We build inspection machines for plants that paint and plate small glossy parts, where tired eyes now miss flaws.
We need an enclosed dual-arm robotic work cell that picks up each part, inspects it optically and sorts it.

1. Volume is 20 cells a year. It is a premium product: sound results and uptime come before price.
2. Parts measure up to 75 × 50 × 15 mm and 0.5 kg, flat or curved. Flaws 0.1 mm across must show, on both faces.
3. Each arm carries 5 kg, gripper included, with the centre of mass up to 100 mm ahead of the flange, wherever it handles parts. Our grippers fit ISO 9409-1-31.5-4-M5 and need air.
4. An operator loads at least 12 parts at a time from outside the guards, at 850 to 1,100 mm above the floor, while the arms work. A load moves in or out within 5 s.
5. Bad parts leave without a door being opened.
6. With its doors shut, everything fits in 5.3 m length, 2.1 m depth and 3.2 m height. The floor takes 2,000 kg.
7. Supply is 230 V, 16 A, single phase, and air at 6 bar through an 8 mm hose.
8. Nobody may reach a moving arm. Guarding follows ISO 10218-2, with an emergency stop at every corner.
9. It runs two shifts a day indoors, at 15 to 30 °C. The arms' own cables must not brush the parts.
10. Our fitters repair the arms themselves, down to a single joint. An arm must come out without the frame being taken apart.
11. We cut, fold and weld sheet and tube, and have a small machine shop. Our deburring machine takes nothing over 300 mm; longer edges are done by hand.

# The design

## What sizes the cell

Three cases govern: 5 kg held at the farthest part, the same 5 kg on a bent wrist, and a glossy surface that shows only what it reflects. Loading during work means that each arm needs two loads, one inside and one outside.

## Where arms, parts and optics stand

| Choice | Taken | Alternative | Why it loses |
|---|---|---|---|
| Light source | Opal dome, 258 mm inside radius | Flat screen, 500 mm wide, 258 mm away | The screen lights only 44° to each side; the dome, lit above its ring, starts about 14° above the horizon |
| Arms | On pedestals, 1,150 mm apart | Hung from the roof | The optical carrier reaches 655 mm to the right, past that arm's axis at 575 mm |
| Loading | Pallets on belts | Telescopic drawers | 22 kg hanging 1.2 m out puts 260 Nm on the slides |
| Arms' origin | Built here | Bought complete | Repair down to one joint would depend on the supplier |

Each arm serves two lanes, 910 mm apart. Its farthest nest lies 505 mm along and 605 mm across, or 788 mm away. With a 100 mm gripper, the right wrist stands about 300 mm above its shoulder, so it needs √(788² + 300²) = 843 mm. Links of 448 and 451 mm with a 42 mm elbow offset reach 901 mm.

Axis 1 turns ±170°. Both bases face the optics, so the dead 20° lie between the lanes, and every nest keeps 28° to spare.

## Torque at six joints

I take 16, 10, 4 and 1 kg for lower arm, elbow housing, forearm and wrist, all estimates.

| Axis | Drive | Needed | Rated / peak, Nm |
|---|---|---|---|
| 1 | 750 W, 100:1 | About 13 kg m² stretched, plus 5 from motor and reducer: full speed in 0.2 s at peak | 178 / 433 |
| 2 | 750 W, 100:1 | 140 Nm at the farthest nest | 178 / 433 |
| 3 | 400 W, belt, 100:1 | 59 Nm, forearm level | 87 / 204 |
| 4 | 200 W, 50:1 | 9.3 Nm, wrist bent | 25 / 73 |
| 5 | 50 W, belt, 80:1 | 9.3 Nm: 5 kg × 9.81 × 0.182 m, plus the wrist | 10 / 30 |
| 6 | 80 W, 80:1 | A load 114 mm off its axis uses the rating | 5.6 / 16 |

Axis 2 holds (16 × 0.15 + 10 × 0.44 + 4 × 0.69 + 6 × 0.79) × 9.81 = 140 Nm. Stretched fully level it would need about 179 Nm, so the arm may pass through that pose but not rest there with full load.

All joints use strain-wave reducers with crossed-roller output bearings. Axes 2, 3 and 5 are forks: the reducer sits in one ear or link, and a hollow trunnion with a ball bearing carries the other side and passes the harness. Axes 1 and 4 have hollow motors with stainless guard tubes for the same reason. Belts put the motors of axes 3 and 5 beside their joints rather than on them.

On axes 1, 2 and 4 the wave generator's thrust, an estimated 271 N on the largest, would overcome the bearings' wave spring. Retaining compound therefore fixes the rear outer ring.

The lower arm's waist is 95 × 112 mm with 8 mm walls. At 433 Nm it sees 433,000 × 47.5 / 4.06 million = 5 MPa, so casting sets the wall, not strength. At axis 5, seven M3 screws on a 24 mm circle hold about 7 × 3.8 kN × 0.15 × 12 mm = 48 Nm by friction, against 30 Nm.

## Pallets that load outside

Each pallet rides on two 150 mm belts. A keel, 50 mm wide, runs in a channel with 0.6 mm of play each side, and welded stops set the 1,205 mm stroke. The outer plate has 16 nests. The inner plate has eight and stays under cover; the arms set parts down there to turn them over or pass them on.

A pallet weighs about 10 kg and 24 parts 12 kg. At a friction of 0.4 the belts need 86 N to slide over their beds, and twice that for a moment when the pallet meets its stop. The gear motor gives 6 Nm / 37.5 mm = 160 N, and 370 N at peak. At 70 rpm the stroke takes 4.2 s.

## Seeing 0.1 mm in a reflection

Three projectors light the dome from outside. Two cameras look through 50 mm ports, each with a baffle of 46 mm bore that shrinks the port's dark spot. The lenses lie 448 to 504 mm from the part, so the baffle leaves a field of 93 to 107 mm. The largest part's diagonal is 90 mm. A 12-megapixel image has about 3,000 pixels across that field, or three per 0.1 mm.

## Keeping hands out and rejects moving

Polycarbonate doors, 6 mm thick, have locking switches. Light curtains stand in the conveyor mouths, and a stop button on each post. Two contactors and an air dump valve cut the energy. The locks hold with only 250 N, and a strong pull beats that while an arm still moves. Before release each door needs guard locks at head and foot, chosen by ISO 14119 for a person's full pull, likely about 1,000 N, and a stiffer frame: halfway up a door 1.2 m high that pull makes 1,000 × 1.2 / 4 = 300 Nm, and the 16 mm aluminium upright yields near 60. The panes and their fixings have to be checked for the same force, above all at the head: at the upper rod the upright stands 0.21 m beside the lock, and only the pane joins them.

Rejects fall down a chute between the right lanes, through a covered tunnel 36 mm high. It lies in axis 1's dead sector, so the right arm leans its tool across the last 10°. The left arm hands its rejects over on a right inner plate. A hopper under the front left conveyor catches what falls through.

## How each family is made

| Pieces | Material | Process and its demands |
|---|---|---|
| Arm links, covers | Aluminium A356; base cast iron | Sand cast, seats milled; draft, 4 to 12 mm walls. Forty sets a year don't repay dies |
| Tilt and motor housings, bearing blocks | Aluminium 6061-T6 | Milled or turned |
| Shafts, trunnions, tool flanges, axles | Steel C45 | Turned, bearing seats ground |
| Posts, rails, pedestals | Mild steel S235 | Sawn tube, welded |
| Panels, deck, conveyor sides, chute | Steel DC01 | Laser cut, folded |
| Pallets, fixture plates, optical carrier | Aluminium 5052-H32 | Cut, folded or milled |
| Doors, guards | Polycarbonate | Routed |
| Optical covers; dome | ABS; acrylic | Thermoformed; the dome ends 20 mm above its equator for draft |

Motors, reducers, bearings, belts, controllers, cameras and safety devices are bought.

## Cables, assembly and repair

The harness runs inside each arm from sockets in the base. Every drive from axis 2 outward has its own plugs, so one joint comes out without rewiring. Only axis 6's leads must first be freed from their socket, whose 27 × 22 mm foot doesn't pass the wrist's 18 mm trunnion. Camera cables climb inside the posts.

The frame is welded and coated first. Then come the optics, the arms on dowelled pedestals, the electrics, deck, conveyors, hood and doors. For repair, the doors swing 148.5°, two plates open a 460 × 370 mm well round the base, and a hoist takes the arm of about 55 kg out through the window.

## Check against the brief

| Need | Verdict |
|---|---|
| 20 a year, premium | Processes suit; not costed |
| Part size | Met: 84 × 60 mm nests, 21 mm from nest floor to entry cover |
| 0.1 mm flaws, both faces | To be tested: three pixels, and a second grip |
| 5 kg | Met where parts are handled, on estimated masses; axis 5 uses 9.3 of 10 Nm |
| Flange | Met: four M5 on a 31.5 mm circle, 20 mm pilot |
| Loading | Met for 16 parts, 957 mm high, 4.2 s; not yet while the arms work, since muting a curtain takes the safety-rated zones |
| Rejects | Sliding and the leaning drop to be tested; left-hand rejects cost an extra move |
| Size | Met: 4,764 × 1,893 × 2,840 mm, over screws and anchor lugs |
| Mass | Met by estimate: 1,610 kg |
| 230 V, 16 A | Met over a cycle at 13.9 A; short peaks to be tested |
| Air | Met from the 8 mm inlet, by 4 mm tube inside the arm, up to an M5 port on each elbow; the gripper brings its own valve |
| Guarding | Stops met; not met: door locks, as a 250 N hold is too weak, door frames, which would bend, and safety-rated zones and speeds; the rest needs the risk assessment |
| Two shifts, 15 to 30 °C | Life and cabinet heat to be tested |
| Arm cables | Met inside the arm; a gripper's own hose runs outside from the elbow, and its ties and slack over axes 4 to 6 must still be laid out to keep it off the parts |
| Repair | Met without touching the frame; the lift over the conveyors is to be tried |
| Deburring | Met, but long sheet edges still cost hand work |

One weakness remains: within their own ranges the arms can strike the deck, the optics, the panes and each other. Only the controllers' safe zones prevent that, and people stand behind those panes. No cell may ship until controllers and joint encoders are certified for safety-rated zones and speeds, which slow each arm near a pane to what its measured stopping distance allows: from full speed, axis 1 carries a part 0.71 m out on by 0.71 × 5 rad/s × 0.2 s / 2 = 0.36 m, and the outer nests lie 0.22 m from the side panes. On axes 3 and 5 encoder and brake sit on the motor, before the belt, so a broken belt would blind the zones and free the joint from its brake; how to notice that and hold the joint has to be worked out too. The model doesn't have these changes yet: it still shows the 250 N locks and the 16 mm door uprights, and lacks controllers and joint encoders certified for safety-rated zones and speeds, and anything that notices a broken belt or then holds the joint.

design.py (build123d, millimetres) builds the pieces and their assembly, and ends with product, the parts list, where each made piece names the folder of its shop programs. Its other words: bodies: what moves as one, the first standing still; joins: how the copies of a body hold; joints: a tree, each at 0 in the pose drawn; stops: copies that meet at the end of a range; couples: gears, screws, belts and cables; cables: drawn only; order: each copy with the way it comes from, and how far; show: about six seconds of the product at work; yearly: how many are made in a year; spec: the ratings, loads, sizes and flows of such a product; drives: what moves each axis; tools: tool points with their payload. Part 1 of 5:

FILE: design.py
"""Dual-arm inspection cell: two six-axis arms under a deflectometry head, between four twin-belt conveyors."""
import math
from bisect import bisect
from collections import defaultdict, namedtuple
from functools import cache
from itertools import accumulate

from build123d import *


X, Y, Z = Vector(1, 0, 0), Vector(0, 1, 0), Vector(0, 0, 1)
ORIGIN = Vector(0, 0, 0)
BOTH = (-1, 1)
STANDING = (Align.CENTER, Align.CENTER, Align.MIN)
HANGING = (Align.CENTER, Align.CENTER, Align.MAX)

# ---------------------------------------------------------------- Standards and fits
PITCH = {2: 0.4, 3: 0.5, 4: 0.7, 5: 0.8, 6: 1, 8: 1.25, 10: 1.5, 12: 1.75, 24: 3}  # ISO 261
CLEAR = {2: 2.4, 3: 3.4, 4: 4.5, 5: 5.5, 6: 6.6, 8: 9, 10: 11, 12: 13.5}  # ISO 273
CAP_HEAD = {2: (3.8, 1.5), 3: (5.5, 2.5), 4: (7, 3), 5: (8.5, 4), 6: (10, 5), 8: (13, 6), 10: (16, 8), 12: (18, 10)}  # ISO 4762: head, key
BUTTON_HEAD = {4: (7.6, 2.2, 2.5), 5: (9.5, 2.75, 3), 6: (10.5, 3.3, 4), 8: (14, 4.4, 5)}  # ISO 7380: head, height, key
Bearing = namedtuple("Bearing", "name bore outer width")
B688, B6804, B6805, B6806, B6810 = Bearing("688", 8, 16, 5), Bearing("6804", 20, 32, 7), Bearing("6805", 25, 37, 7), Bearing("6806", 30, 42, 7), Bearing("6810", 50, 65, 7)
SLIP = 0.04  # off the shaft, at pilots and bonded seats
BEARING_FIT, HOUSING_FIT = 0.008, 0.012  # tight: ground to k5 on every shaft, bored to N7 in the conveyors' blocks
END_PLAY = 0.5  # in the arms the outer rings that aren't bonded slide in H7 seats; those of the trunnions stand this far off the floor
SQUEEZE, CAP_SQUEEZE = 0.3, 0.6  # on the diameters of rubber lip seals and caps
LEAD_IN = 0.5
EDGE_BREAK = 0.3  # on the cut edges of sheet that a hand meets

# ---------------------------------------------------------------- Features
# Holes run from their mouths against "out". kind: drill, rivet nut, counterbore, tap, fine tap, ream, seat (bored to fit, with a lead-in) or clear (milled).
Holes = namedtuple("Holes", "mouths out d depth kind")
# A milled face or pocket: the middle of its floor, and its length along "along".
Pocket = namedtuple("Pocket", "floor out along length width radius height")


def ring(centre, out, circle, count, start=0):
    """Points on a pitch circle about the direction out."""
    across = Y if abs(out.X) > 0.9 else X
    return [Vector(centre) + across.rotate(Axis(ORIGIN, out), start + k * 360 / count) * (circle / 2) for k in range(count)]


def polar(radius, angle, z=0):
    return Vector(radius, 0, z).rotate(Axis.Z, angle)


def block(x0, x1, y0, y1, z0, z1, mode=Mode.ADD):
    with Locations(((x0 + x1) / 2, (y0 + y1) / 2, (z0 + z1) / 2)):
        Box(abs(x1 - x0), abs(y1 - y0), abs(z1 - z0), mode=mode)


def bosses(feet, way, d, length, mode=Mode.ADD):
    with Locations(*[Plane(Vector(foot), z_dir=way) for foot in feet]):
        Cylinder(d / 2, length, align=STANDING, mode=mode)


def bores(mouths, way, d, length):
    bosses(mouths, way, d, length, Mode.SUBTRACT)


def turned(points, mode=Mode.ADD):
    """Revolves the outline (diameter, z) about Z."""
    with BuildSketch(Plane.XZ) as outline:
        Polygon(*[(d / 2, z) for d, z in points], align=None)
    revolve(outline.sketch, Axis.Z, mode=mode)


def prism(plane, points, amount, radius=0, both=False, mode=Mode.ADD):
    with BuildSketch(plane) as outline:
        Polygon(*points, align=None)
        if radius:
            fillet(outline.vertices(), radius)
    extrude(outline.sketch, amount, dir=plane.z_dir, both=both, mode=mode)


def flat_at(d):
    """How far the flat of a shaft lies from its axis, on the +X side."""
    return d / 2 - (0.5 if d < 10 else 1)


def flatted(d, z0, z1, mode=Mode.ADD):
    with BuildSketch(Plane.XY.offset(z0)) as outline:
        Circle(d / 2)
        split(bisect_by=Plane.YZ.offset(flat_at(d)), keep=Keep.BOTTOM)
    extrude(outline.sketch, z1 - z0, dir=Z, mode=mode)


def hole_outline(holes):
    d, depth = holes.d, holes.depth
    if holes.kind == "tap":  # the core hole runs three pitches past the thread
        core, end = round(d - PITCH[d] + 0.01, 1), depth + 3 * PITCH[d]
        return [(0, 0), (d, 0), (d, -depth), (core, -depth), (core, -end), (0, -end)]
    if holes.kind == "seat":
        return [(0, 0), (d + 2 * LEAD_IN, 0), (d, -LEAD_IN), (d, -depth), (0, -depth)]
    return [(0, 0), (d, 0), (d, -depth), (0, -depth)]


def cutters(feature):
    with BuildPart() as cutter:
        if isinstance(feature, Pocket):
            with BuildSketch():
                RectangleRounded(feature.length, feature.width, feature.radius)
            extrude(amount=feature.height)
            planes = [Plane(Vector(feature.floor), feature.along, feature.out)]
        else:
            turned(hole_outline(feature))
            planes = [Plane(Vector(mouth), z_dir=feature.out) for mouth in feature.mouths]
    return [plane * cutter.solid() for plane in planes]


def machine(features):
    """Cuts pockets and holes into the part that is being built."""
    add([cutter for feature in features for cutter in cutters(feature)], mode=Mode.SUBTRACT)


def sleeve(bore, outer, z0, z1):
    with BuildPart() as part:
        turned([(bore, z0), (outer, z0), (outer, z1), (bore, z1)])
    return part.part


# ---------------------------------------------------------------- Lofted bodies
DRAFT_ANGLE = 1.5
DRAFT = math.tan(math.radians(DRAFT_ANGLE))


def cross_section(x, y0, y1, z0, z1, power, slope):
    """The outline across X at x. power: 2 an ellipse, 6 nearly square. Both halves lean in from the parting z = 0."""
    y, half, edges = (y0 + y1) / 2, (y1 - y0) / 2, []
    for high in (z1, z0):
        lean = min(slope * abs(high), 0.6 * half)
        turns = [k * math.pi / 400 for k in range(401)]
        rise = [abs(math.sin(t)) ** (2 / power) if 0 < k < 400 else 0 for k, t in enumerate(turns)]
        fine = [(y + (half - lean * r) * math.copysign(abs(math.cos(t)) ** (2 / power), math.cos(t)), high * r) for t, r in zip(turns, rise)]
        run = [0, *accumulate(math.dist(a, b) for a, b in zip(fine, fine[1:]))]
        spots = [(bisect(run, s) - 1, s) for s in (run[-1] * k / 16 for k in range(1, 16))]
        between = [[a + (b - a) * (s - run[i]) / (run[i + 1] - run[i]) for a, b in zip(fine[i], fine[i + 1])] for i, s in spots]
        ways = [Vector(0, -lean, way * high).normalized() * (run[-1] / 16) for way in (1, -1)]
        edges.append(Edge.make_spline([Vector(x, *p) for p in (fine[0], *between, fine[-1])], ways, parameters=list(range(17)), scale=False))
    return Wire(edges)


def barrel(row, depth, edge):
    """Rows that close an end as a barrel about Y whose rims have the radius edge."""
    x, y0, y1, z0, z1, power = row
    rows = []
    for f in (0.12, 0.2, 0.3, 0.4, 0.5, 0.6, 0.7, 0.8, 0.87, 0.93, 0.97, 0.99, 1):
        along = depth * (1 - math.sqrt(1 - f * f))
        inset = edge - math.sqrt(edge ** 2 - max(edge - abs(along), 0) ** 2)
        rows.append((x + along, y0 + inset, y1 - inset, z0 * f, z1 * f, power))
    return rows


def even(rows):
    """Rows at even steps, on curves that pass through the given ones and never overshoot them."""
    steps = [math.hypot(b[0] - a[0], max(abs(v - u) for u, v in zip(a[1:5], b[1:5]))) for a, b in zip(rows, rows[1:])]
    rates = [[(v - u) / h for u, v in zip(a, b)] for a, b, h in zip(rows, rows[1:], steps)]
    slopes = [rates[0], *([2 * p * q / (p + q) if p * q > 0 else 0 for p, q in zip(a, b)] for a, b in zip(rates, rates[1:])), rates[-1]]
    out, count = [], min(max(round(sum(steps) / 15), 24), 44)
    for i in range(count):
        s, k = i * sum(steps) / (count - 1), 0
        while k < len(steps) - 1 and s > steps[k]:
            s, k = s - steps[k], k + 1
        t, h = s / steps[k], steps[k]
        out.append([(1 + 2 * t) * (1 - t) ** 2 * a + t * (1 - t) ** 2 * h * p + t * t * (3 - 2 * t) * b + t * t * (t - 1) * h * q
                    for a, b, p, q in zip(rows[k], rows[k + 1], slopes[k], slopes[k + 1])])
    return out


def lofted(rows, plane, wall=0, start=None, end=None):
    """A smooth solid through rows (x, y0, y1, z0, z1, power), or with wall the room inside it. start, end: a barrel's radius and edge."""
    if wall:
        near = [(rows[max(k - 1, 0)], rows[min(k + 1, len(rows) - 1)]) for k in range(len(rows))]
        rows = [(r[0], *(r[i] + wall * math.hypot(1, (b[i] - a[i]) / (b[0] - a[0])) * (1 if i % 2 else -1) for i in range(1, 5)), r[5]) for r, (a, b) in zip(rows, near)]
    if start:
        rows = barrel((rows[0][0] + wall, *rows[0][1:]), start[0] - wall, start[1] - wall) + rows[1:]
    if end:
        rows = rows[:-1] + barrel((rows[-1][0] - wall, *rows[-1][1:]), wall - end[0], end[1] - wall)[::-1]
    rows = even(rows)
    near = [(rows[max(k - 1, 0)], rows[min(k + 1, len(rows) - 1)]) for k in range(len(rows))]
    steep = [min(math.hypot(1, max(abs(b[1] - a[1]), abs(b[2] - a[2])) / (b[0] - a[0])), 4) for a, b in near]
    return Solid.make_loft([plane * cross_section(*row, DRAFT * s) for row, s in zip(rows, steep)])


# ---------------------------------------------------------------- Standard parts
def hex_socket(z, key, depth):
    with BuildSketch(Plane.XY.offset(z)) as socket:
        RegularPolygon(key / 2, 6, major_radius=False)
    extrude(socket.sketch, -depth, mode=Mode.SUBTRACT)


def make_cap_screw(d, length):
    head, key = CAP_HEAD[d]
    with BuildPart() as part:
        turned([(0, -length), (d, -length), (d, 0), (head, 0), (head, d), (0, d)])
        hex_socket(d, key, d / 2)
    return part.part


def make_button_screw(d, length):
    head, high, key = BUTTON_HEAD[d]
    with BuildPart() as part:
        turned([(0, -length), (d, -length), (d, 0), (head, 0), (head, high / 4), (d, high), (0, high)])
        hex_socket(high, key, high / 2)
    return part.part


def make_set_screw(d, length):
    with BuildPart() as part:
        Cylinder(d / 2, length, align=HANGING)
        hex_socket(0, d / 2, d / 2)
    return part.part


def raceway(bearing, play=0):
    """The row of balls is drawn as a ridge on the inner ring, which runs in the outer ring's groove"""
    d, width = (2 * bearing.bore + bearing.outer) / 3 - play, bearing.width
    return [(d, 0), (d, 0.3 * width), (d + 0.15 * width, 0.35 * width), (d + 0.15 * width, 0.65 * width), (d, 0.7 * width), (d, width)]


def make_inner_ring(bearing):
    with BuildPart() as part:
        turned([*raceway(bearing, 0.1), (bearing.bore, bearing.width), (bearing.bore, 0)])
    return part.part


def make_outer_ring(bearing):
    with BuildPart() as part:
        turned([*raceway(bearing), (bearing.outer, bearing.width), (bearing.outer, 0)])
    return part.part


def make_belt(pulley, centres, thickness, width):
    """A closed belt on two like pulleys, the first at the origin and the second along X."""
    with BuildPart() as part:
        with BuildSketch():
            with Locations((centres / 2, 0)):
                SlotCenterToCenter(centres, pulley + 2 * thickness)
                SlotCenterToCenter(centres, pulley, mode=Mode.SUBTRACT)
        extrude(amount=width)
    return part.part


# ================================================================ ARM
SHOULDER_HEIGHT, LOWER_ARM, ELBOW_OFFSET, FOREARM, WRIST = 399, 448, 42, 451, 82

# ---------------------------------------------------------------- Drives
# Strain-wave units with a crossed-roller output bearing. The output face is z = 0, the flange lies "nose" behind it.
# screws, dowels: their angles on the output face. hollow: the seat of the guard tube. seal: 0 if the unit has its own input shaft and back cover.
Reducer = namedtuple("Reducer", "body flange nose flange_t pilot pilot_t out out_t proud out_circle out_screw case_circle case_screw count hollow shaft seal seal_t screws dowels")
GEAR_32 = Reducer(113, 138, 45, 12, 88, 5, 80, 28, 4, 55, 8, 125, 6, 6, 22, 30, 37, 4, range(30, 360, 60), ())
GEAR_25 = Reducer(86, 107, 36, 10, 50, 1, 62, 22, 4, 42, 6, 96, 5, 6, 0, 14, 0, 0, range(30, 360, 60), ())
GEAR_20 = Reducer(72, 93, 30, 10, 53, 4, 50, 18, 4, 36, 5, 82, 5, 4, 14, 20, 26, 4, range(45, 360, 90), ())
GEAR_14 = Reducer(48, 64, 11, 6, 30, 1, 36, 8, 3, 24, 3, 56, 3, 4, 0, 8, 0, 0, range(45, 360, 45), (0,))
GEAR_TOOL = GEAR_14._replace(pilot=42, pilot_t=3, out_circle=30, seal=12, seal_t=3, screws=(75, 105, 165, 195, 255, 285), dowels=(180,))
DOWEL_D, DOWEL_L, DOWEL_CIRCLE, OUTPUT_PILOT = 3, 8, 24, 2
# Frameless motors on their own shafts, each between two ball bearings. z = 0 is the back of the reducer's flange; wave, nose: z of the fronts of the wave generator and the shaft.
# bond: the play of the rear bearing's seat where retaining compound fixes it, since the wave generator's thrust would overcome the wave spring.
Motor = namedtuple("Motor", "gear bearing tube flange_t stator stator_bore stator_l collar hollow brake brake_l encoder_l circle screw screw_l lead wave nose guard_bore guard_seal_t bond")
MOTOR_85 = Motor(GEAR_32, B6806, 95, 8, 85, 52, 32, 33, 24, 76, 15, 7, 66, 3, 25, 4, 18, 24, 20, 4, 0.03)
MOTOR_50 = Motor(GEAR_20, B6804, 60, 6, 50, 33, 26, 23, 16, 50, 13, 6, 40, 3, 20, 2.5, 13, 18, 13, 3, 0.03)
MOTOR_38 = Motor(GEAR_TOOL, B688, 0, 0, 38, 22, 15, 10, 0, 35, 9, 5, 28, 2, 16, 2, 8.5, 12.5, 0, 0, 0)
AIR_GAP = 0.5
SHIELD_PILOT, SPRING_ROOM, SPRING_PRESS, BEARING_LIP, COUNTER_PLATE, DISC_T, BRAKE_GAP = 2, 0.8, 0.2, 2, 1.5, 2.8, 0.2
SPRING_FREE = 1.4  # the wave springs still press when both bearings are at their least width
HUB_WALL, HUB_SCREW, GUARD_LIP, GUARD_TAIL = 4, 3, 1.5, 6
# Servo motors with brake and encoder, on HTD belts. The flange's face is z = 0.
Servo = namedtuple("Servo", "square length pilot circle screw count shaft shaft_l plate_t pulley belt pulley_at")
SERVO_60 = Servo(60, 118, 50, 70, 4, 4, 14, 30, 4, 37.1, 9, 11.5)
SERVO_40 = Servo(40, 78, 30, 46, 3, 2, 8, 16, 3, 18.3, 6, 7.5)
PULLEY_RIM, TIMING_BELT_T = 1.2, 1.4


def motor_levels(motor):
    """z of the stator's front and back, the bearing wall's front and back, and the backs of brake and encoder."""
    return [-z for z in accumulate((motor.gear.pilot_t + 1, motor.stator_l, 1, motor.bearing.width + BEARING_LIP, motor.brake_l, motor.encoder_l))]


def shield_levels(motor):
    """z of the end shield's back, the floors of its bearing and seal seats, its front, and the back of the wave generator's hub."""
    return list(accumulate((-motor.gear.pilot_t - 0.5, motor.bearing.width + SPRING_ROOM, motor.gear.seal_t, 1, AIR_GAP)))


def case_points(gear, centre=ORIGIN, out=Z):
    return ring(centre, out, gear.case_circle, gear.count, 180 / gear.count)


def output_points(gear, centre=ORIGIN, out=Z, turn=0):
    return [p for angle in gear.screws for p in ring(centre, out, gear.out_circle, 1, angle + turn)]


def dowel_points(gear, centre=ORIGIN, out=Z, turn=0):
    return [p for angle in gear.dowels for p in ring(centre, out, DOWEL_CIRCLE, 1, angle + turn)]


def output_threads(gear):
    return Holes(output_points(gear), Z, gear.out_screw, 2 * gear.out_screw, "drill")


def cup_mouth(gear):
    """How far the flexspline's open end lies before the back of the flange."""
    return AIR_GAP + (SHIELD_PILOT if gear.seal else 1)


def make_reducer_case(gear):
    """Its back has a recess for a motor's end shield, or a cover with the bearings of the input shaft."""
    back = gear.nose + gear.flange_t
    end, bore, floor = back + gear.pilot_t, gear.shaft + 0.1, cup_mouth(gear) - AIR_GAP - back
    if gear.seal:
        rear = [(gear.pilot + 1, -back), (gear.pilot, LEAD_IN - back), (gear.pilot, floor)]
    else:
        rear = [(gear.pilot - SLIP, -back), (gear.pilot - SLIP, -end), (bore, -end), (bore, floor)]
    with BuildPart() as part:
        turned([(gear.out + 0.1, -gear.proud), (gear.body - 1, -gear.proud), (gear.body - SLIP, -gear.proud - LEAD_IN), (gear.body - SLIP, -gear.nose),
                (gear.flange, -gear.nose), (gear.flange, -back), *rear, (gear.out + 0.1, floor)])
        bores(case_points(gear, -Z * gear.nose), -Z, CLEAR[gear.case_screw], gear.flange_t)
    return part.part


def make_reducer_output(gear, motor=None):
    """The crossed-roller bearing's inner ring with the flexspline cup. A guard tube stops behind the flared lip of its bore."""
    back, seat = gear.nose + gear.flange_t, gear.hollow + 0.1
    cup, middle = cup_mouth(gear) - back, [(0, -gear.out_t), (0, 0)]
    if gear.hollow:
        middle = [(seat + 1, -gear.out_t), (seat, LEAD_IN - gear.out_t), (seat, -GUARD_LIP), (motor.guard_bore, -GUARD_LIP), (motor.guard_bore + 2, 0)]
    with BuildPart() as part:
        turned([(gear.out - 1, 0), (gear.out - SLIP, -LEAD_IN), (gear.out - SLIP, cup), (gear.out - 2, cup), (gear.out - 2, -gear.out_t), *middle])
        if motor and not gear.hollow:
            bores([-Z * back], Z, gear.shaft + 2 * (HUB_WALL + AIR_GAP), motor.nose + AIR_GAP)
        machine([output_threads(gear), Holes(dowel_points(gear), Z, DOWEL_D, DOWEL_L / 2, "ream")])
    return part.part


def make_input_shaft(gear, servo):
    """A wave generator on a shaft of its own, with a flat for the pulley."""
    back = gear.nose + gear.flange_t
    z = cup_mouth(gear) - back
    with BuildPart() as part:
        bosses([Z * z], Z, gear.out - 2.1, min(-z - gear.out_t - 1, 16))
        bosses([Z * z], -Z, gear.shaft, gear.nose + servo.shaft_l + z)
        block(flat_at(gear.shaft), gear.shaft, -gear.shaft, gear.shaft, -gear.nose - servo.shaft_l, -gear.nose - servo.pulley_at, Mode.SUBTRACT)
    return part.part


def hub_threads(motor):
    """For the set screws of the wave generator and the encoder's ring, which bear on the shaft's flats."""
    shaft = motor.gear.shaft
    return [Holes([Vector(shaft / 2 + HUB_WALL, 0, z)], X, HUB_SCREW, shaft / 2 + HUB_WALL - flat_at(shaft), "drill") for z in ((motor.wave + motor.nose) / 2, sum(motor_levels(motor)[4:]) / 2)]


def shield_boss(motor):
    return motor.bearing.outer + 5


def make_wave_generator(motor):
    """Its hub stops against the end of the motor shaft's flat, and holds the seal that runs on the guard tube."""
    gear, floor, room = motor.gear, shield_levels(motor)[4], shield_boss(motor) + 2 * AIR_GAP
    rim, hub, front = gear.out - 2.1, gear.shaft + 2 * HUB_WALL, motor.nose + motor.guard_seal_t
    with BuildPart() as part:
        turned([(0, floor), (room, floor), (room, cup_mouth(gear)), (rim, cup_mouth(gear)), (rim, motor.wave - LEAD_IN), (rim - 1, motor.wave), (hub, motor.wave), (hub, front), (0, front)])
        flatted(gear.shaft, floor, front, Mode.SUBTRACT)
        if motor.hollow:
            bores([Z * motor.nose], Z, gear.shaft, motor.guard_seal_t)
        machine(hub_threads(motor)[:1])
    return part.part


def make_end_shield(motor):
    """Carries the motor's front bearing and the grease seal, and centres the reducer on the housing."""
    back, seat, seal, front, _ = shield_levels(motor)
    gear, outer, rim, boss = motor.gear, motor.bearing.outer, motor.gear.pilot - SLIP, shield_boss(motor)
    with BuildPart() as part:
        turned([(outer + 1, back), (rim - 0.6, back), (rim, back + 0.3), (rim, SHIELD_PILOT - 0.3), (rim - 0.6, SHIELD_PILOT), (boss, SHIELD_PILOT), (boss, front - LEAD_IN), (boss - 1, front),
                (gear.shaft + 2, front), (gear.shaft + 2, seal), (gear.seal, seal), (gear.seal, seat + 0.3), (gear.seal + 0.6, seat), (outer, seat), (outer, back + LEAD_IN)])
    return part.part


def make_wave_spring(motor):
    """Preloads both bearings through the front one's outer ring. It is drawn flat, as fitted, and a little into the shield"""
    seat = shield_levels(motor)[1]
    return sleeve(motor.gear.seal + 1, motor.bearing.outer - 0.4, seat - SPRING_ROOM, seat + SPRING_PRESS)


def guard_ends(motor):
    return motor_levels(motor)[5] - GUARD_TAIL, motor.gear.nose + motor.gear.flange_t - GUARD_LIP


def make_guard_tube(motor):
    """Turns with the joint, and keeps the harness off the motor's shaft."""
    return sleeve(motor.guard_bore, motor.gear.hollow, *guard_ends(motor))


def make_end_bush(motor):
    tube, bore = motor.gear.hollow, motor.guard_bore
    with BuildPart() as part:
        turned([(bore, 0), (bore, -0.5), (bore + 2, -1.5), (tube + 3, -1.5), (tube + 3, 4), (tube + 0.6, 4), (tube - SQUEEZE, 3.5), (tube - SQUEEZE, 0)])
    return part.part


def motor_seats(motor):
    """The bore of a motor's housing, from the reducer's face to the back of the bearing wall. The lip behind the bearing centres the brake."""
    gear, bearing = motor.gear, motor.bearing
    _, stator_back, wall, wall_back, _, _ = motor_levels(motor)
    step, seat = shield_levels(motor)[0], bearing.outer + motor.bond
    return [(gear.pilot + 1, 0), (gear.pilot, -LEAD_IN), (gear.pilot, step), (motor.stator + 1, step), (motor.stator, step - LEAD_IN), (motor.stator, stator_back),
            (motor.stator - 3, stator_back), (motor.stator - 3, wall), (seat + 1, wall), (seat, wall - LEAD_IN), (seat, wall - bearing.width),
            (brake_pilot(motor), wall - bearing.width), (brake_pilot(motor), wall_back)]


def brake_pilot(motor):
    return motor.bearing.outer - 2.5


def lead_points(motor, z):
    """Where the leads of stator, brake and encoder pass."""
    return ring(Z * z, Z, motor.circle, 3, 60)


def motor_wall_holes(motor):
    wall_back, wall_t = motor_levels(motor)[3], motor.bearing.width + BEARING_LIP
    return [Holes(ring(Z * wall_back, Z, motor.circle, 3), -Z, motor.screw, wall_t + 1, "tap"), Holes(lead_points(motor, wall_back)[:1], -Z, motor.lead + 1, wall_t + 1, "drill")]


def motor_housing_holes(motor):
    return [*motor_wall_holes(motor), Holes(case_points(motor.gear), Z, CLEAR[motor.gear.case_screw], motor.flange_t + 1, "drill")]


def make_motor_housing(motor):
    wall_back, tube = motor_levels(motor)[3], motor.tube - SLIP
    with BuildPart() as part:
        turned([*motor_seats(motor), (tube - 2, wall_back), (tube, wall_back + 1), (tube, -motor.flange_t), (motor.gear.flange, -motor.flange_t), (motor.gear.flange, 0)])
        machine(motor_housing_holes(motor))
    return part.part


def shaft_flats(motor):
    """They drive the wave generator and the brake's hub."""
    floor, wave, hub = flat_at(motor.gear.shaft) - SLIP / 2, shield_levels(motor)[4], motor_levels(motor)[3] - BRAKE_GAP
    return [Pocket((floor, 0, start + length / 2), X, Z, abs(length), motor.gear.shaft / 2 + 9, 3.5, 1.5)
            for start, length in ((wave, motor.nose - wave + 4), (hub, -motor.brake_l - motor.encoder_l - 4))]


def make_rotor_shaft(motor):
    _, _, wall, _, _, tail = motor_levels(motor)
    d, journal, front, width = motor.gear.shaft - SLIP, motor.gear.shaft + BEARING_FIT, shield_levels(motor)[0], motor.bearing.width
    with BuildPart() as part:
        turned([(motor.hollow, motor.nose), (d - 1, motor.nose), (d, motor.nose - LEAD_IN), (d, front + width + 1), (journal, front + width), (journal, front), (motor.collar - SLIP, front),
                (motor.collar - SLIP, wall), (journal, wall), (journal, wall - width), (d, wall - width - 1), (d, tail + LEAD_IN), (d - 1, tail), (motor.hollow, tail)])
        machine(shaft_flats(motor))
    return part.part


def make_stator(motor):
    front, back = motor_levels(motor)[:2]
    return sleeve(motor.stator_bore, motor.stator - SLIP, back, front)


def make_rotor(motor):
    front, back = motor_levels(motor)[:2]
    return sleeve(motor.collar, motor.stator_bore - 2 * AIR_GAP, back + 1, front - 1)


def make_brake(motor):
    """Coil, springs and armature behind the disc; before it the brake's own steel counter plate, with a spigot. A recess in the back centres the encoder."""
    top, back = motor_levels(motor)[3:5]
    disc, bore, spigot, recess = motor.circle - motor.lead - 2, motor.gear.shaft + 3 + 2 * AIR_GAP, brake_pilot(motor) - SLIP, motor.gear.shaft + 12
    plate, armature = top - COUNTER_PLATE, top - COUNTER_PLATE - DISC_T - 2 * BRAKE_GAP
    with BuildPart() as part:
        turned([(bore, top + 1.5), (spigot - 0.6, top + 1.5), (spigot, top + 1.2), (spigot, top), (motor.brake, top), (motor.brake, back), (recess, back), (recess, back + 1.2),
                (bore, back + 1.2), (bore, armature), (disc, armature), (disc, plate), (bore, plate)])
        bores(ring(Z * back, Z, motor.circle, 3), Z, CLEAR[motor.screw], motor.brake_l)
        bores(lead_points(motor, back)[:1], Z, motor.lead + 1, motor.brake_l)
    return part.part


def make_brake_disc(motor):
    """The encoder's ring holds the hub against the inner ring of a bonded bearing, or else against the end of the shaft's flat."""
    top, back = motor_levels(motor)[3:5]
    disc, hub, face = motor.circle - motor.lead - 3, motor.gear.shaft + 3, top - COUNTER_PLATE - BRAKE_GAP
    with BuildPart() as part:  # the friction disc floats on the hub's splines, and is drawn in one with it
        turned([(0, top - BRAKE_GAP), (hub, top - BRAKE_GAP), (hub, face), (disc, face), (disc, face - DISC_T), (hub, face - DISC_T), (hub, back), (0, back)])
        flatted(motor.gear.shaft, back, top, Mode.SUBTRACT)
        if motor.bond:
            bosses([Z * (top + BEARING_LIP)], -Z, hub, BEARING_LIP + BRAKE_GAP)
            bores([Z * (top + BEARING_LIP)], -Z, motor.gear.shaft + 0.2, BEARING_LIP + BRAKE_GAP + END_PLAY)
    return part.part


def make_encoder(motor):
    """A hole in its side lets the key through to the ring's set screw."""
    top, back = motor_levels(motor)[4:]
    screws, bore, spigot = ring(Z * back, Z, motor.circle, 3), motor.gear.shaft + 2 * (HUB_WALL + AIR_GAP), motor.gear.shaft + 12 - SLIP
    with BuildPart() as part:
        turned([(bore, top + 1), (spigot - 0.6, top + 1), (spigot, top + 0.7), (spigot, top), (motor.brake, top), (motor.brake, back), (bore, back)])
        bores(screws, Z, CLEAR[motor.screw], motor.encoder_l)
        bores(screws, Z, CAP_HEAD[motor.screw][0] + 0.7, motor.screw + 0.5)
        bores(lead_points(motor, back)[:2], Z, motor.lead + 1, motor.encoder_l)
        bores([Z * (top + back) / 2], Y, CLEAR[HUB_SCREW], motor.brake)
    return part.part


def make_encoder_ring(motor):
    top, back = motor_levels(motor)[4:]
    with BuildPart() as part:
        bosses([Z * back], Z, motor.gear.shaft + 2 * HUB_WALL, motor.encoder_l)
        flatted(motor.gear.shaft, back, top, Mode.SUBTRACT)
        machine(hub_threads(motor)[1:])
    return part.part


def servo_threads(servo):
    return Holes(ring(ORIGIN, Z, servo.circle, servo.count, 45), Z, servo.screw, 8, "drill")


def make_servo(servo):
    with BuildPart() as part:
        Box(servo.square, servo.square, servo.length, align=HANGING)
        fillet(part.edges().filter_by(Axis.Z), servo.square / 8)
        bosses([ORIGIN], Z, servo.pilot, 2.5)
        bores([Z * 2.5], -Z, servo.shaft + 0.1, servo.length - 10)
        bores([-Z * 12], -Z, servo.square / 2 + 2 * AIR_GAP, servo.length / 3 + 1)
        machine([servo_threads(servo)])
    return part.part


def make_servo_shaft(servo):
    with BuildPart() as part:
        add(sleeve(0, servo.shaft, 12.6 - servo.length, servo.pulley_at))
        flatted(servo.shaft, servo.pulley_at, servo.shaft_l)
        bosses([-Z * 12.5], -Z, servo.square / 2, servo.length / 3)
    return part.part


def pulley_thread(servo):
    return Holes([Vector(servo.pulley / 2, 0, servo.belt / 2 + PULLEY_RIM)], X, servo.screw, servo.pulley / 2 - flat_at(servo.shaft), "drill")


def make_timing_pulley(servo):
    width, rim, bore = servo.belt + 2 * PULLEY_RIM, servo.pulley + 3.5, servo.shaft + 0.02
    with BuildPart() as part:
        turned([(bore, 0), (rim, 0), (rim, 1), (servo.pulley, 1), (servo.pulley, width - 1), (rim, width - 1), (rim, width), (bore, width)])
        machine([pulley_thread(servo)])
    return part.part


def make_sealing_cap(d, depth):
    with BuildPart() as part:
        turned([(0, 0), (d - 2, 0), (d + CAP_SQUEEZE, -1), (d + CAP_SQUEEZE, 1 - depth), (d - 0.6, -depth), (d - 2, -depth), (d - 2, -1.5), (0, -1.5)])
    return part.part


# Each drive's leads end in a socket of its own, which takes two latching plugs of the harness: three phases, earth and the brake's pair; and the encoder's five lines.
# The plugs pass the guard tubes one at a time: 14 x 10 that of axis 1, 10 x 8 that of axis 4. The socket's metal foot joins the earth contact to a bare face of the link.
Plug = namedtuple("Plug", "power signal high foot")
DRIVE_PLUG, WRIST_PLUG = Plug(14, 10, 10, 7), Plug(10, 10, 8, 5)
PLUG_L, PLUG_GAP, PLUG_GRIP = 22, 7, 5


def plug_middles(plug):
    return -(PLUG_GAP + plug.power) / 2, (PLUG_GAP + plug.signal) / 2


def make_harness_plug(plug):
    with BuildPart() as part:
        for x, width in zip(plug_middles(plug), plug[:2]):
            block(x - width / 2, x + width / 2, -PLUG_L / 2, PLUG_L / 2, plug.foot, plug.foot + plug.high)
        chamfer(part.edges().filter_by(Axis.Y), 1)
        block(-PLUG_GAP / 2 - plug.power, PLUG_GAP / 2 + plug.signal, -PLUG_L / 2, PLUG_L / 2, 0, plug.foot)
        bores([ORIGIN], Z, CLEAR[3], plug.foot)
        bores([Z * PLUG_GRIP], Z, 6.5, plug.foot)
    return part.part


LINK_LUG_T, LINK_LUG_END = 0.8, Vector(5.2, 0, 8)


def make_link_lug():
    with BuildPart() as part:
        Cylinder(3.2, LINK_LUG_T, align=STANDING)
        block(0, LINK_LUG_END.X, -1.4, 1.4, 0, LINK_LUG_T)
        bosses([LINK_LUG_END], -Z, 3, LINK_LUG_END.Z)
        bores([ORIGIN], Z, 3.2, LINK_LUG_T)
    return part.part


# At zero, a gauge pin drops through two reamed holes across axes 2, 3 and 5, under the covers; on axes 1, 4 and 6 a blade enters two notches.
GAUGE_D, NOTCH_W = 4, 4


def zero_notch(rim, out, along):
    return Pocket(Vector(rim) - out * 1.5, out, along, 6, NOTCH_W, NOTCH_W / 2 - 0.1, 1.5)


def gauge_hole(mouth, depth):
    return Holes([mouth], Y, GAUGE_D, depth, "ream")


# Hollow trunnions carry the idle side of each fork and let the harness through. The flange's seat is z = 0.
Trunnion = namedtuple("Trunnion", "bearing bore pilot pilot_l shoulder reach flange flange_t circle screw")
TRUNNION_50 = Trunnion(B6810, 40, 66, 8, 54, 12, 86, 5, 76, 4)
TRUNNION_25 = Trunnion(B6805, 18, 38, 7, 28, 9, 54, 3, 46, 3)


def make_trunnion(t):
    tip, journal, pilot = -t.reach - t.bearing.width, t.bearing.bore + BEARING_FIT, t.pilot - SLIP
    with BuildPart() as part:
        turned([(t.bore + 3, t.flange_t), (t.flange, t.flange_t), (t.flange, 0), (pilot, 0), (pilot, LEAD_IN - t.pilot_l), (pilot - 1, -t.pilot_l), (t.shoulder, -t.pilot_l),
                (t.shoulder, -t.reach), (journal, -t.reach), (journal, tip + LEAD_IN), (journal - 1, tip), (t.bore + 2, tip), (t.bore, tip + 1), (t.bore, t.flange_t - 1.5)])
        bores(ring(ORIGIN, Z, t.circle, 3), Z, CLEAR[t.screw], t.flange_t)
    return part.part


def trunnion_seat(t, centre):
    """Spot face, pilot bore and threads in the +Y ear of a fork."""
    return {"trunnion face": Holes([centre + Y * 4], Y, t.flange + 2, 4, "clear"), "trunnion bore": Holes([centre], Y, t.pilot, t.pilot_l + 1, "seat"),
            "trunnion screws": Holes(ring(centre, Y, t.circle, 3), Y, t.screw, t.pilot_l + 1.5, "tap")}


def reducer_seat(gear, centre, web):
    """Spot face, pilot bore and threads in the -Y ear of a fork."""
    return {"reducer face": Holes([centre - Y * 10], -Y, gear.flange + 2, 10, "clear"), "reducer bore": Holes([centre], -Y, gear.body, web + 1, "seat"),
            "reducer screws": Holes(case_points(gear, centre, -Y), -Y, gear.case_screw, web + 2, "tap")}


DRIVE_WALL = 14


def drive_seat(motor, floor, out, recess):
    """Recess, pilot bore and threads for a drive unit whose flange lies on floor."""
    gear = motor.gear
    return {"drive recess": Holes([floor + out * recess], out, max(gear.flange + 1, gear.case_circle + 18 * (recess > 30)), recess, "clear"), "drive bore": Holes([floor], out, motor.tube, DRIVE_WALL + 1, "seat"),
            "drive screws": Holes(case_points(gear, floor, out), out, gear.case_screw, DRIVE_WALL + 2, "tap")}


def output_seat(gear, face, out, wall, turn=0):
    """Pilot recess and screw holes for a reducer's output."""
    return {"output pilot": Holes([face + out * OUTPUT_PILOT], out, gear.out, OUTPUT_PILOT, "seat"), "output screws": Holes(output_points(gear, face, out, turn), out, CLEAR[gear.out_screw], wall + 3, "drill")}


def drive_depth(motor):
    return motor.gear.nose + motor.gear.flange_t + motor.flange_t


SPOT = 1.5  # cast webs stand this much above their spot faces

# ---------------------------------------------------------------- Base
BASE_FOOT, BASE_FOOT_T, BASE_BOLTS, BASE_TOP, BASE_D, BASE_WALL = 210, 18, 180, 183, 196, 12
AXIS_1_FACE = 230
BASE_SEAT = AXIS_1_FACE - drive_depth(MOTOR_85)
BASE_BACK, BASE_BOX_W, BASE_BOX_H = -140, 132, 163
HATCH_Z, HATCH_W, HATCH_H, HATCH_T = 88, 116, 136, 3
BASE_DOWELS, BASE_DOWEL, BASE_DOWEL_OUT = [Vector(BASE_BOLTS / 2, side * 62, 0) for side in BOTH], (8, 20), 8
BASE_SLOT_L = 9  # a reamed hole locates the base, and a slot that points at it clocks it
BASE_CUTS = {
    **drive_seat(MOTOR_85, Z * BASE_SEAT, Z, BASE_TOP - BASE_SEAT),
    "bolt faces": Holes([Vector(i * BASE_BOLTS / 2, j * BASE_BOLTS / 2, BASE_FOOT_T) for i in BOTH for j in BOTH], Z, 22, 2, "clear"),
    "bolts": Holes([Vector(i * BASE_BOLTS / 2, j * BASE_BOLTS / 2, BASE_FOOT_T - 2) for i in BOTH for j in BOTH], Z, CLEAR[12], BASE_FOOT_T, "drill"),
    "dowel": Holes(BASE_DOWELS[:1], -Z, BASE_DOWEL[0], BASE_DOWEL_OUT + 2, "ream"),
    "dowel slot": Pocket(BASE_DOWELS[1] + Z * (BASE_DOWEL_OUT + 2), -Z, Y, BASE_SLOT_L, BASE_DOWEL[0], BASE_DOWEL[0] / 2 - 0.1, BASE_DOWEL_OUT + 2),
    "zero": zero_notch((0, BASE_D / 2, BASE_TOP), Z, Y),
    "hatch face": Pocket((BASE_BACK, 0, HATCH_Z), -X, Y, 160, 204, 11, 12),
    "hatch": Pocket((BASE_BACK + BASE_WALL + 3, 0, HATCH_Z), -X, Y, HATCH_W - 24, HATCH_H - 22, 9, BASE_WALL + 3),
    "hatch screws": Holes([Vector(BASE_BACK, i * (HATCH_W / 2 - 6), HATCH_Z + j * (HATCH_H / 2 - 6)) for i in BOTH for j in BOTH], -X, 4, 8, "tap"),
}


def base_skin():
    with BuildPart() as part:
        with BuildSketch():
            RectangleRounded(BASE_FOOT, BASE_FOOT, 14)
        extrude(amount=BASE_FOOT_T, taper=2)
        with BuildSketch():
            with Locations((BASE_BACK / 2 - 6, 0)):
                RectangleRounded(-BASE_BACK, BASE_BOX_W, 8)
        extrude(amount=BASE_BOX_H, taper=1.5)
        fillet(part.edges().group_by(Axis.Z)[-1], 3)
        Cone(BASE_D / 2 + 5, BASE_D / 2, BASE_TOP, align=STANDING)
        fillet(part.edges().group_by(Axis.Z)[-1], 2)
    return part.part


def base_room():
    with BuildPart() as part:
        Cone(BASE_D / 2 + 5 - BASE_WALL, BASE_D / 2 + 1 - BASE_WALL, BASE_SEAT - DRIVE_WALL, align=STANDING)
        fillet(part.edges().group_by(Axis.Z)[-1], 8)
        with BuildSketch():
            with Locations((BASE_BACK / 2 + BASE_WALL, 0)):
                RectangleRounded(-BASE_BACK, BASE_BOX_W - 2 * BASE_WALL - 12, 6)
        extrude(amount=BASE_BOX_H - BASE_WALL)
    return part.part


def make_base():
    with BuildPart() as part:
        add(base_skin())
        add(base_room(), mode=Mode.SUBTRACT)
        machine(BASE_CUTS.values())
    return part.part


# The hatch lies in XY with its outside up; the encoder board hangs behind it.
SOCKET_D, SOCKET_L, SOCKET_AT = 20, 18, Vector(-18, 4, HATCH_T)
UNION_D, UNION_L, UNION_AT = 12, 14, Vector(22, 3, HATCH_T)
POWER_AT, POWER_CUT, POWER_BODY, HOOD_H, GLAND_L, INSERT_L = Vector(0, -32, HATCH_T), (66, 35), (73, 43, 29), 52, 18, 12  # a rectangular connector of size 10 B, EN 175301-801
POWER_THREADS = Holes([Vector(i * 41.5, j * 16, 0) for i in BOTH for j in BOTH], -Z, 4, 5, "drill")
BOARD_L, BOARD_W, BOARD_T, BOARD_Y, STANDOFF_L, STANDOFF_D = 80, 46, 1.6, 33, 20, 4.2
BOARD_HOLES = [(i * 35, j * 18) for i in BOTH for j in BOTH]
BOARD_PLUGS = {"Controller": (16, -17), "Battery": (-24, 17), "Encoder 1": (16, 17), "Encoders 2 to 6": (-3, 17)}  # pin 1
HATCH_HOLES = [Holes([SOCKET_AT], Z, SOCKET_D, HATCH_T + 2.5, "fine tap"), Holes([UNION_AT], Z, UNION_D, HATCH_T + 2.5, "fine tap"),
               Holes([Vector(x, y + BOARD_Y, HATCH_T) for x, y in BOARD_HOLES], Z, STANDOFF_D, HATCH_T + 0.5, "drill")]


def make_base_hatch():
    with BuildPart() as part:
        with BuildSketch():
            RectangleRounded(HATCH_W, HATCH_H, 5)
            with Locations(*[(p.Y, p.Z - HATCH_Z) for p in BASE_CUTS["hatch screws"].mouths], *[p + Y * POWER_AT.Y for p in POWER_THREADS.mouths]):
                Circle(CLEAR[4] / 2, mode=Mode.SUBTRACT)
            with Locations(Y * POWER_AT.Y):
                RectangleRounded(*POWER_CUT, 2, mode=Mode.SUBTRACT)
        extrude(amount=HATCH_T)
        machine(HATCH_HOLES)
    return part.part


def make_socket():
    """A round connector with an M20 x 1 screw-in thread."""
    with BuildPart() as part:
        turned([(0, -8), (SOCKET_D, -8), (SOCKET_D, 0), (26, 0), (26, 4), (22, 4), (22, 6), (24, 6), (24, SOCKET_L - 2), (20, SOCKET_L), (0, SOCKET_L)])
    return part.part


def make_power_socket():
    """Its three modules clip out of an earthed frame: one for drive 1, and two for the harness."""
    with BuildPart() as part:
        Box(*POWER_BODY, align=STANDING)
        Box(POWER_BODY[0] + 20, POWER_BODY[1], POWER_THREADS.depth, align=STANDING)
        Box(POWER_CUT[0] - 2, POWER_CUT[1] - 2, INSERT_L, align=HANGING)
        with Locations(Z * POWER_BODY[2]):
            Box(*POWER_CUT, INSERT_L, align=HANGING, mode=Mode.SUBTRACT)
        machine([POWER_THREADS])
    return part.part


def make_power_plug():
    with BuildPart() as part:  # the locking levers are left out
        Box(*POWER_BODY[:2], HOOD_H, align=STANDING)
        fillet(part.edges().group_by(Axis.Z)[-1], 6)
        Box(POWER_CUT[0] - 0.1, POWER_CUT[1] - 0.1, INSERT_L - 1, align=HANGING)
        bosses([Z * HOOD_H], Z, 28, GLAND_L)
    return part.part


def make_air_union(d, bore):
    """A push-in union that goes through a plate, on a thread of pitch 1."""
    with BuildPart() as part:
        turned([(bore, -UNION_L), (d, -UNION_L), (d, 0), (d + 3, 0), (d + 3, 4), (d, 4), (d, UNION_L), (bore, UNION_L)])
    return part.part


def make_encoder_board():
    with BuildPart() as part:
        with BuildSketch():
            Rectangle(BOARD_L, BOARD_W)
            with Locations(*BOARD_HOLES):
                Circle(1.6, mode=Mode.SUBTRACT)
        extrude(amount=BOARD_T)
    return part.part


BATTERY = (50, 28, 13)


def make_battery():
    with BuildPart() as part:
        Box(*BATTERY, align=HANGING)
        fillet(part.edges().filter_by(Axis.X), 4)
    return part.part


# ---------------------------------------------------------------- Swing housing: origin on axis 2
UPRIGHT = Plane(ORIGIN, Z, X)  # rows run up, and part in the plane x = 0
SWING_FOOT = BASE_TOP + 2 - SHOULDER_HEIGHT
SWING_FLOOR = AXIS_1_FACE - SHOULDER_HEIGHT
SWING_ROWS = [(SWING_FOOT, -98, 98, -98, 98, 2), (-190, -101, 101, -98, 98, 2.1), (-150, -112, 112, -96, 96, 2.7), (-114, -120, 120, -92, 92, 3.6),
              (-60, -124, 124, -85, 85, 5), (-15, -124, 124, -81, 81, 5.5), (80, -124, 124, -80, 80, 5.5)]
SWING_WALL, SWING_GAP, SWING_CROTCH, SWING_LEDGE, SWING_SEAM, SWING_HALF = 10, 60, -114, -160, 78, 124
AXIS_2_FACE, OUTPUT_WALL, BIG_CAP, CAP_DEPTH = -100, 10, 72, 7
SUPPORT_WEB = SWING_GAP + TRUNNION_50.pilot_l
SUPPORT_SCREWS = [(i * 52, z) for i in BOTH for z in (-145, -126)]
SUPPORT_DOWELS = [(i * 36, -132) for i in BOTH]
SUPPORT_DOWEL_D, SUPPORT_DOWEL_DEPTH, SUPPORT_SLOT_L = 6, 11, 7  # a reamed hole locates the side support, and a slot that points at it clocks it
SWING_CABLE_Z, SWING_EARTH, GAUGE_2, GAUGE_3 = -136, Vector(0, SUPPORT_WEB, -75), Vector(-20, 0, 52), X * 52
SWING_COVER_SCREWS = [(-47, 47), (47, 47), (-70, -95), (70, -95)]
COVER_WALL, COVER_GRIP, COVER_BOSS = 4, 8, 14
SWING_CUTS = {
    **output_seat(GEAR_32, Z * SWING_FLOOR, -Z, OUTPUT_WALL),
    "cable bore": Holes([Z * SWING_FLOOR], -Z, 32, OUTPUT_WALL + 3, "clear"),
    "zero": zero_notch((0, BASE_D / 2, SWING_FOOT), -Z, Y),
    "access": Holes([Z * SWING_CROTCH], Z, BIG_CAP, SWING_CROTCH - SWING_FLOOR - OUTPUT_WALL, "seat"),
    "support face": Pocket((0, SWING_GAP, SWING_LEDGE + 130), Y, X, 240, 260, 11, 70),
    "support screws": Holes([Vector(x, SWING_GAP, z) for x, z in SUPPORT_SCREWS], Y, 8, 15, "tap"),
    "dowels": Holes([Vector(x, SWING_GAP, z) for x, z in SUPPORT_DOWELS], Y, SUPPORT_DOWEL_D, 12, "ream"),
    "shoulder face": Holes([Y * (AXIS_2_FACE + 2)], Y, GEAR_32.out, 2, "seat"),
    "shoulder bore": Holes([Y * (AXIS_2_FACE - OUTPUT_WALL)], -Y, 36, OUTPUT_WALL + 3, "clear"),
    "shoulder screws": Holes(output_points(GEAR_32, Y * (AXIS_2_FACE - OUTPUT_WALL), -Y), -Y, CLEAR[8], OUTPUT_WALL + 3, "drill"),
    "cap seat": Holes([-Y * (SWING_HALF + 0.5)], -Y, BIG_CAP, SWING_HALF + 0.5 + AXIS_2_FACE - OUTPUT_WALL, "seat"),
}
SUPPORT_CUTS = {
    **trunnion_seat(TRUNNION_50, Y * SUPPORT_WEB),
    "screw faces": Holes([Vector(x, SWING_SEAM, z) for x, z in SUPPORT_SCREWS], Y, 17, SWING_SEAM - SUPPORT_WEB, "clear"),
    "screws": Holes([Vector(x, SUPPORT_WEB, z) for x, z in SUPPORT_SCREWS], Y, CLEAR[8], 9, "drill"),
    "dowel": Holes(SWING_CUTS["dowels"].mouths[:1], -Y, SUPPORT_DOWEL_D, SUPPORT_DOWEL_DEPTH, "ream"),
    "dowel slot": Pocket(SWING_CUTS["dowels"].mouths[1] + Y * SUPPORT_DOWEL_DEPTH, -Y, X, SUPPORT_SLOT_L, SUPPORT_DOWEL_D, SUPPORT_DOWEL_D / 2 - 0.1, SUPPORT_DOWEL_DEPTH),
    "cable bore": Holes([Vector(0, SUPPORT_WEB + 4, SWING_CABLE_Z)], Y, 26, 13, "clear"),
    "gauge": gauge_hole(GAUGE_2 + Y * (SUPPORT_WEB + SPOT), 11),
    "earth face": Holes([SWING_EARTH + Y * 4], Y, 17, 4, "clear"),
    "earth screw": Holes([SWING_EARTH], Y, 3, 9.5, "tap"),
    "cover screws": Holes([Vector(x, SWING_SEAM, z) for x, z in SWING_COVER_SCREWS], Y, 4, 10, "tap"),
}
FAR = 600  # reaches past any link


def fork_slot(crotch, half, grow=0):
    """The gap of an upright fork above the crotch line (x, z), or with grow that gap with the walls round it."""
    with BuildPart() as part:
        line = [(x, z - grow) for x, z in crotch]
        prism(Plane.XZ, [*line, (line[-1][0], FAR), (line[0][0], FAR)], half, both=True)
    return part.part


SWING_CROTCH_LINE = [(-110, SWING_CROTCH), (110, SWING_CROTCH)]


@cache
def swing_skin(wall=0):
    rows = [(SWING_FOOT + 8, *SWING_ROWS[0][1:]), *SWING_ROWS[1:]] if wall else SWING_ROWS
    return lofted(rows, UPRIGHT, wall, end=(80, 20))


@cache
def swing_rooms():
    """The cored hollows: the cable room, the skirt over axis 1, the cup over the shoulder's reducer, and the fork's gap."""
    with BuildPart() as room:
        add(swing_skin(SWING_WALL))
        block(-FAR, FAR, -FAR, FAR, SWING_FLOOR + OUTPUT_WALL + SPOT, -45, Mode.INTERSECT)
        add(fork_slot(SWING_CROTCH_LINE, SWING_GAP + SWING_WALL, 8), mode=Mode.SUBTRACT)
        bores([ORIGIN], -Y, GEAR_32.body + 4 + 2 * SWING_WALL, SWING_HALF)
        for side in BOTH:
            block(side * 29, side * 110, SWING_GAP - 24, FAR, -FAR, 0, Mode.SUBTRACT)
    with BuildPart() as skirt:
        turned([(0, SWING_FOOT - 12), (BASE_D - 20, SWING_FOOT - 12), (BASE_D - 24, SWING_FLOOR - 2), (0, SWING_FLOOR - 2)])
        fillet(skirt.edges().group_by(Axis.Z)[-1], 6)
    with BuildPart() as cup:
        bosses([Y * (AXIS_2_FACE + 2)], Y, GEAR_32.body + 4, 45)
        bosses([-Y * (SWING_GAP + 4)], Y, GEAR_32.flange + 2, 10)
    return room.part, skirt.part, cup.part, fork_slot(SWING_CROTCH_LINE, SWING_GAP)


def make_swing_housing():
    with BuildPart() as part:
        add(swing_skin())
        for room in swing_rooms():
            add(room, mode=Mode.SUBTRACT)
        machine(SWING_CUTS.values())
    return part.part


# A cover is the part of a link's skin beyond a seam. It runs along "along", from a flat wall at "end" to a round nose (centre, radius); both have draft.
# Webs tie the screw bosses to the wall.
Cover = namedtuple("Cover", "skin wall out seam along end nose feet webs boss screw grip")
SWING_COVER = Cover(swing_skin, COVER_WALL, Y, SWING_SEAM, Z, SWING_LEDGE + 1, (0, 78.5), SUPPORT_CUTS["cover screws"].mouths, [Z - X, Z + X, -X, X], COVER_BOSS, 4, COVER_GRIP)

def keep_zone(cover, low, high=60, inset=0):
    """Keeps what lies between two heights over the seam."""
    back = inset + low * DRAFT
    end, radius = cover.end + back, cover.nose[1] - back
    apex = cover.nose[0] + 2 * radius
    with BuildSketch(Plane(cover.out * (cover.seam + low), cover.along, cover.out)) as zone:
        Polygon((apex, 0), *[(end, side * (apex - end) * math.tan(math.radians(30))) for side in (1, -1)], align=None)
        fillet(zone.vertices().sort_by(Axis.X)[-1], radius)
    extrude(zone.sketch, high - low, taper=DRAFT_ANGLE, mode=Mode.INTERSECT)


def cover_blank(cover, stock=0, high=60):
    with BuildPart() as part:
        add(cover.skin())
        keep_zone(cover, -stock, high)
    return part.part


def cover_room(cover, low=-4, high=60):
    """The hollow, less a drafted boss at each screw."""
    with BuildPart() as boss:
        with BuildSketch(Plane.XY.offset(56)):
            SlotCenterPoint((15, 0), (0, 0), cover.boss + 4)
        extrude(amount=-56, taper=2)
    with BuildPart() as room:
        add(cover.skin(cover.wall))
        keep_zone(cover, low, high, cover.wall)
        add([Plane(p - cover.out * 6, web, cover.out) * boss.solid() for p, web in zip(cover.feet, cover.webs)], mode=Mode.SUBTRACT)
    return room.solids().sort_by(SortBy.VOLUME)[-1]


def cover_holes(cover):
    high, out = 42, cover.out
    return [Holes([p + out * (cover.grip + high) for p in cover.feet], out, CAP_HEAD[cover.screw][0] + 1, high, "counterbore"),
            Holes(cover.feet, -out, CLEAR[cover.screw], cover.grip + 1, "drill")]


def make_cover(cover):
    with BuildPart() as part:
        add(cover_blank(cover))
        add(cover_room(cover), mode=Mode.SUBTRACT)
        machine(cover_holes(cover))
    return part.part


SUPPORT = SWING_COVER._replace(wall=7, seam=SWING_GAP, end=SWING_LEDGE + 0.5, nose=(0, 79))
SUPPORT_T, SUPPORT_FLOOR = SWING_SEAM - SWING_GAP, SUPPORT_WEB + SPOT - SWING_GAP


def make_side_support():
    with BuildPart() as part:
        add(cover_blank(SUPPORT, high=SUPPORT_T))
        add(cover_room(SUPPORT, SUPPORT_FLOOR, SUPPORT_T + 4), mode=Mode.SUBTRACT)
        machine(SUPPORT_CUTS.values())
    return part.part


# ---------------------------------------------------------------- Lower arm: origin on axis 2
LOWER_ROWS = [(z, -half, half, back, front, power) for z, half, back, front, power in [
    (-80, 56, -80, 80, 6), (20, 56, -78, 77, 6), (45, 56, -75, 66, 6), (65, 56, -73, 47, 6), (85, 56, -72, 30, 6), (115, 56, -72, 23, 5.5), (188, 56, -72, 23, 5),
    (209, 65, -72, 23, 5), (228, 88, -72, 23, 5), (248, 109, -73, 23, 5), (273, 116, -73, 23, 5), (292, 118, -74, 24, 5), (305, 118, -74, 29, 5), (318, 118, -75, 43, 5),
    (340, 118, -75, 60, 5), (385, 118, -76, 72, 5), (420, 118, -75, 73, 5), (520, 118, -73, 73, 5)]]
LOWER_WALL, HUB_HALF, FORK_GAP, FORK_SEAM = 8, 56, 65, 82
FORK_WEB = FORK_GAP + TRUNNION_50.pilot_l
FORK_CROTCH_LINE = [(-100, 280), (-50, 300), (8, 300), (34, 284), (100, 284)]
ELBOW = Z * LOWER_ARM
BELT_3_CENTRES, SERVO_3_BACK = 185, 22  # HTD 490-5M on two pulleys of 24 teeth, with the motor in the middle of its slots
SERVO_3 = Vector(-SERVO_3_BACK, -FORK_WEB, LOWER_ARM - round(math.sqrt(BELT_3_CENTRES ** 2 - SERVO_3_BACK ** 2), 1))
PLATE_3, PLATE_3_RISE, PLATE_3_SCREWS = (60, 80), 10, [(-20, 41), (20, 41)]
HUB_SEAT = AXIS_2_FACE + drive_depth(MOTOR_85)
FORK_COVER_SCREWS = [(-31, 501), (31, 501), (-60, 322), (28, 322)]
LOWER_PLUG = Vector(-20, FORK_WEB, 350)
LOWER_PLUGS = [LOWER_PLUG + X * x for x in (18, -18)]
LOWER_CUTS = {
    **drive_seat(MOTOR_85, Y * HUB_SEAT, -Y, HUB_HALF + HUB_SEAT + 1),
    "hub bearing": Holes([Y * (HUB_HALF + 2)], Y, B6810.outer, B6810.width + END_PLAY + 2, "seat"),
    "hub bore": Holes([Y * (HUB_HALF - B6810.width)], Y, B6810.outer - 5, 6, "clear"),
    **reducer_seat(GEAR_25, ELBOW - Y * FORK_WEB, FORK_WEB - FORK_GAP),
    **trunnion_seat(TRUNNION_50, ELBOW + Y * FORK_WEB),
    "plate face": Pocket(SERVO_3 + Z * PLATE_3_RISE, -Y, X, PLATE_3[0] + 3, PLATE_3[1] + 3, 8.5, 12),
    "motor window": Pocket(SERVO_3 + Y * 26, -Y, X, SERVO_60.square + 2, SERVO_60.square + 2, 8.5, 26),
    "plate screws": Holes([SERVO_3 + Vector(x, 0, z) for x, z in PLATE_3_SCREWS], -Y, 5, 10, "tap"),
    "plug face": Pocket(LOWER_PLUG - X * 2, Y, X, 74, 28, 5.5, 4),
    "plug screws": Holes(LOWER_PLUGS, Y, 3, 9.5, "tap"),
    "shoulder gauge": gauge_hole(GAUGE_2 + Y * HUB_HALF, LOWER_WALL + 1.5),
    "elbow gauge": gauge_hole(ELBOW + GAUGE_3 + Y * (FORK_WEB + SPOT), 11),
    **{f"cover screws {side}": Holes([Vector(x, side * FORK_SEAM, z) for x, z in FORK_COVER_SCREWS], Y * side, 4, 10, "tap") for side in BOTH},
}


@cache
def lower_skin(wall=0):
    return lofted(LOWER_ROWS, UPRIGHT, wall, start=(80, 12), end=(72, 18))


@cache
def lower_rooms():
    with BuildPart() as room:
        add(lower_skin(LOWER_WALL))
        add(fork_slot(FORK_CROTCH_LINE, FORK_WEB + SPOT, 6), mode=Mode.SUBTRACT)
        bores([Y * (HUB_SEAT + DRIVE_WALL)], -Y, 154, 50)
        bores([Y * (HUB_HALF - B6810.width - 4)], Y, B6810.outer + 16, 20)
        bores([(x, side * FORK_GAP - 40 * (side < 0), z) for x, z in FORK_COVER_SCREWS for side in BOTH], Y, COVER_BOSS, 40)
    with BuildPart() as motor_room:
        with BuildSketch(Plane(SERVO_3 + Y * 24, X, Y)):
            RectangleRounded(SERVO_60.square + 3, SERVO_60.square + 3, 8.5)
        extrude(amount=SERVO_60.length - 20)
    return room.part, motor_room.part, fork_slot(FORK_CROTCH_LINE, FORK_GAP)


def make_lower_arm():
    with BuildPart() as part:
        add(lower_skin())
        block(-FAR, FAR, -FORK_SEAM, FORK_SEAM, -FAR, FAR, Mode.INTERSECT)
        for room in lower_rooms():
            add(room, mode=Mode.SUBTRACT)
        machine(LOWER_CUTS.values())
    return part.part


FORK_COVERS = {side: Cover(lower_skin, COVER_WALL, Y * side, FORK_SEAM, Z, 200, (LOWER_ARM, 71), LOWER_CUTS[f"cover screws {side}"].mouths, [Z * 2 - X, Z * 2 + X, -X, X - Z], COVER_BOSS, 4, COVER_GRIP)
               for side in BOTH}


@cache
def make_cable_cover():
    return make_cover(FORK_COVERS[1])


def make_belt_cover():
    with BuildPart() as part:
        add(make_cable_cover())
        mirror(about=Plane.XZ, mode=Mode.REPLACE)
    return part.part


def make_elbow_motor_plate():
    with BuildPart() as part:
        with BuildSketch():
            with Locations((0, PLATE_3_RISE)):
                RectangleRounded(*PLATE_3, 5)
            Circle(SERVO_60.pilot / 2 + 0.15, mode=Mode.SUBTRACT)
            with Locations(*servo_threads(SERVO_60).mouths):
                Circle(CLEAR[SERVO_60.screw] / 2, mode=Mode.SUBTRACT)
            with Locations(*PLATE_3_SCREWS):
                SlotCenterToCenter(2, CLEAR[5], rotation=90, mode=Mode.SUBTRACT)
        extrude(amount=SERVO_60.plate_t)
    return part.part


# ---------------------------------------------------------------- Elbow housing: origin on axis 3
SIDEWAYS = Plane(ORIGIN, X, -Y)  # rows run forward, and part in the plane y = 0
HOUSING_ROWS = [(x, bottom, top, -half, half, power) for x, bottom, top, half, power in [
    (-80, 14, 52, 28, 3), (-77, -8, 70, 46, 3.5), (-70, -25, 86, 55, 4), (-55, -47, 102, 60, 4.5), (-30, -64, 114, 61, 5), (0, -70, 119, 61, 5), (30, -64, 119, 61, 5),
    (55, -51, 119, 61, 5), (80, -41, 119, 61, 4.5), (150, -28, 119, 61, 3.6), (180, -25, 118, 61, 3.1), (235, -20, 109, 60, 2.3), (290, -16, 100, 58, 2)]]
HOUSING_WALL, HOUSING_HALF, HOUSING_NOSE, LID_SEAM, LID_END, LID_WALL, LID_GRIP = 8, 61, 290, 96, 140, 4, 5
AXIS_3_FACE = GEAR_25.nose - FORK_WEB
AXIS_4_FACE = HOUSING_NOSE + 3
HOUSING_SEAT = AXIS_4_FACE - drive_depth(MOTOR_50)
LID_SCREWS = [Vector(x, side * 44, LID_SEAM) for x in (-18, 122) for side in BOTH]
AIR_PORTS, PORT_WALL, FITTING_L = [Vector(216, y, 108) for y in (-11, 11)], 8, 11
ELBOW_PLUG, PLUG_BRIDGE = Vector(45, 0, 88), (26, 8)
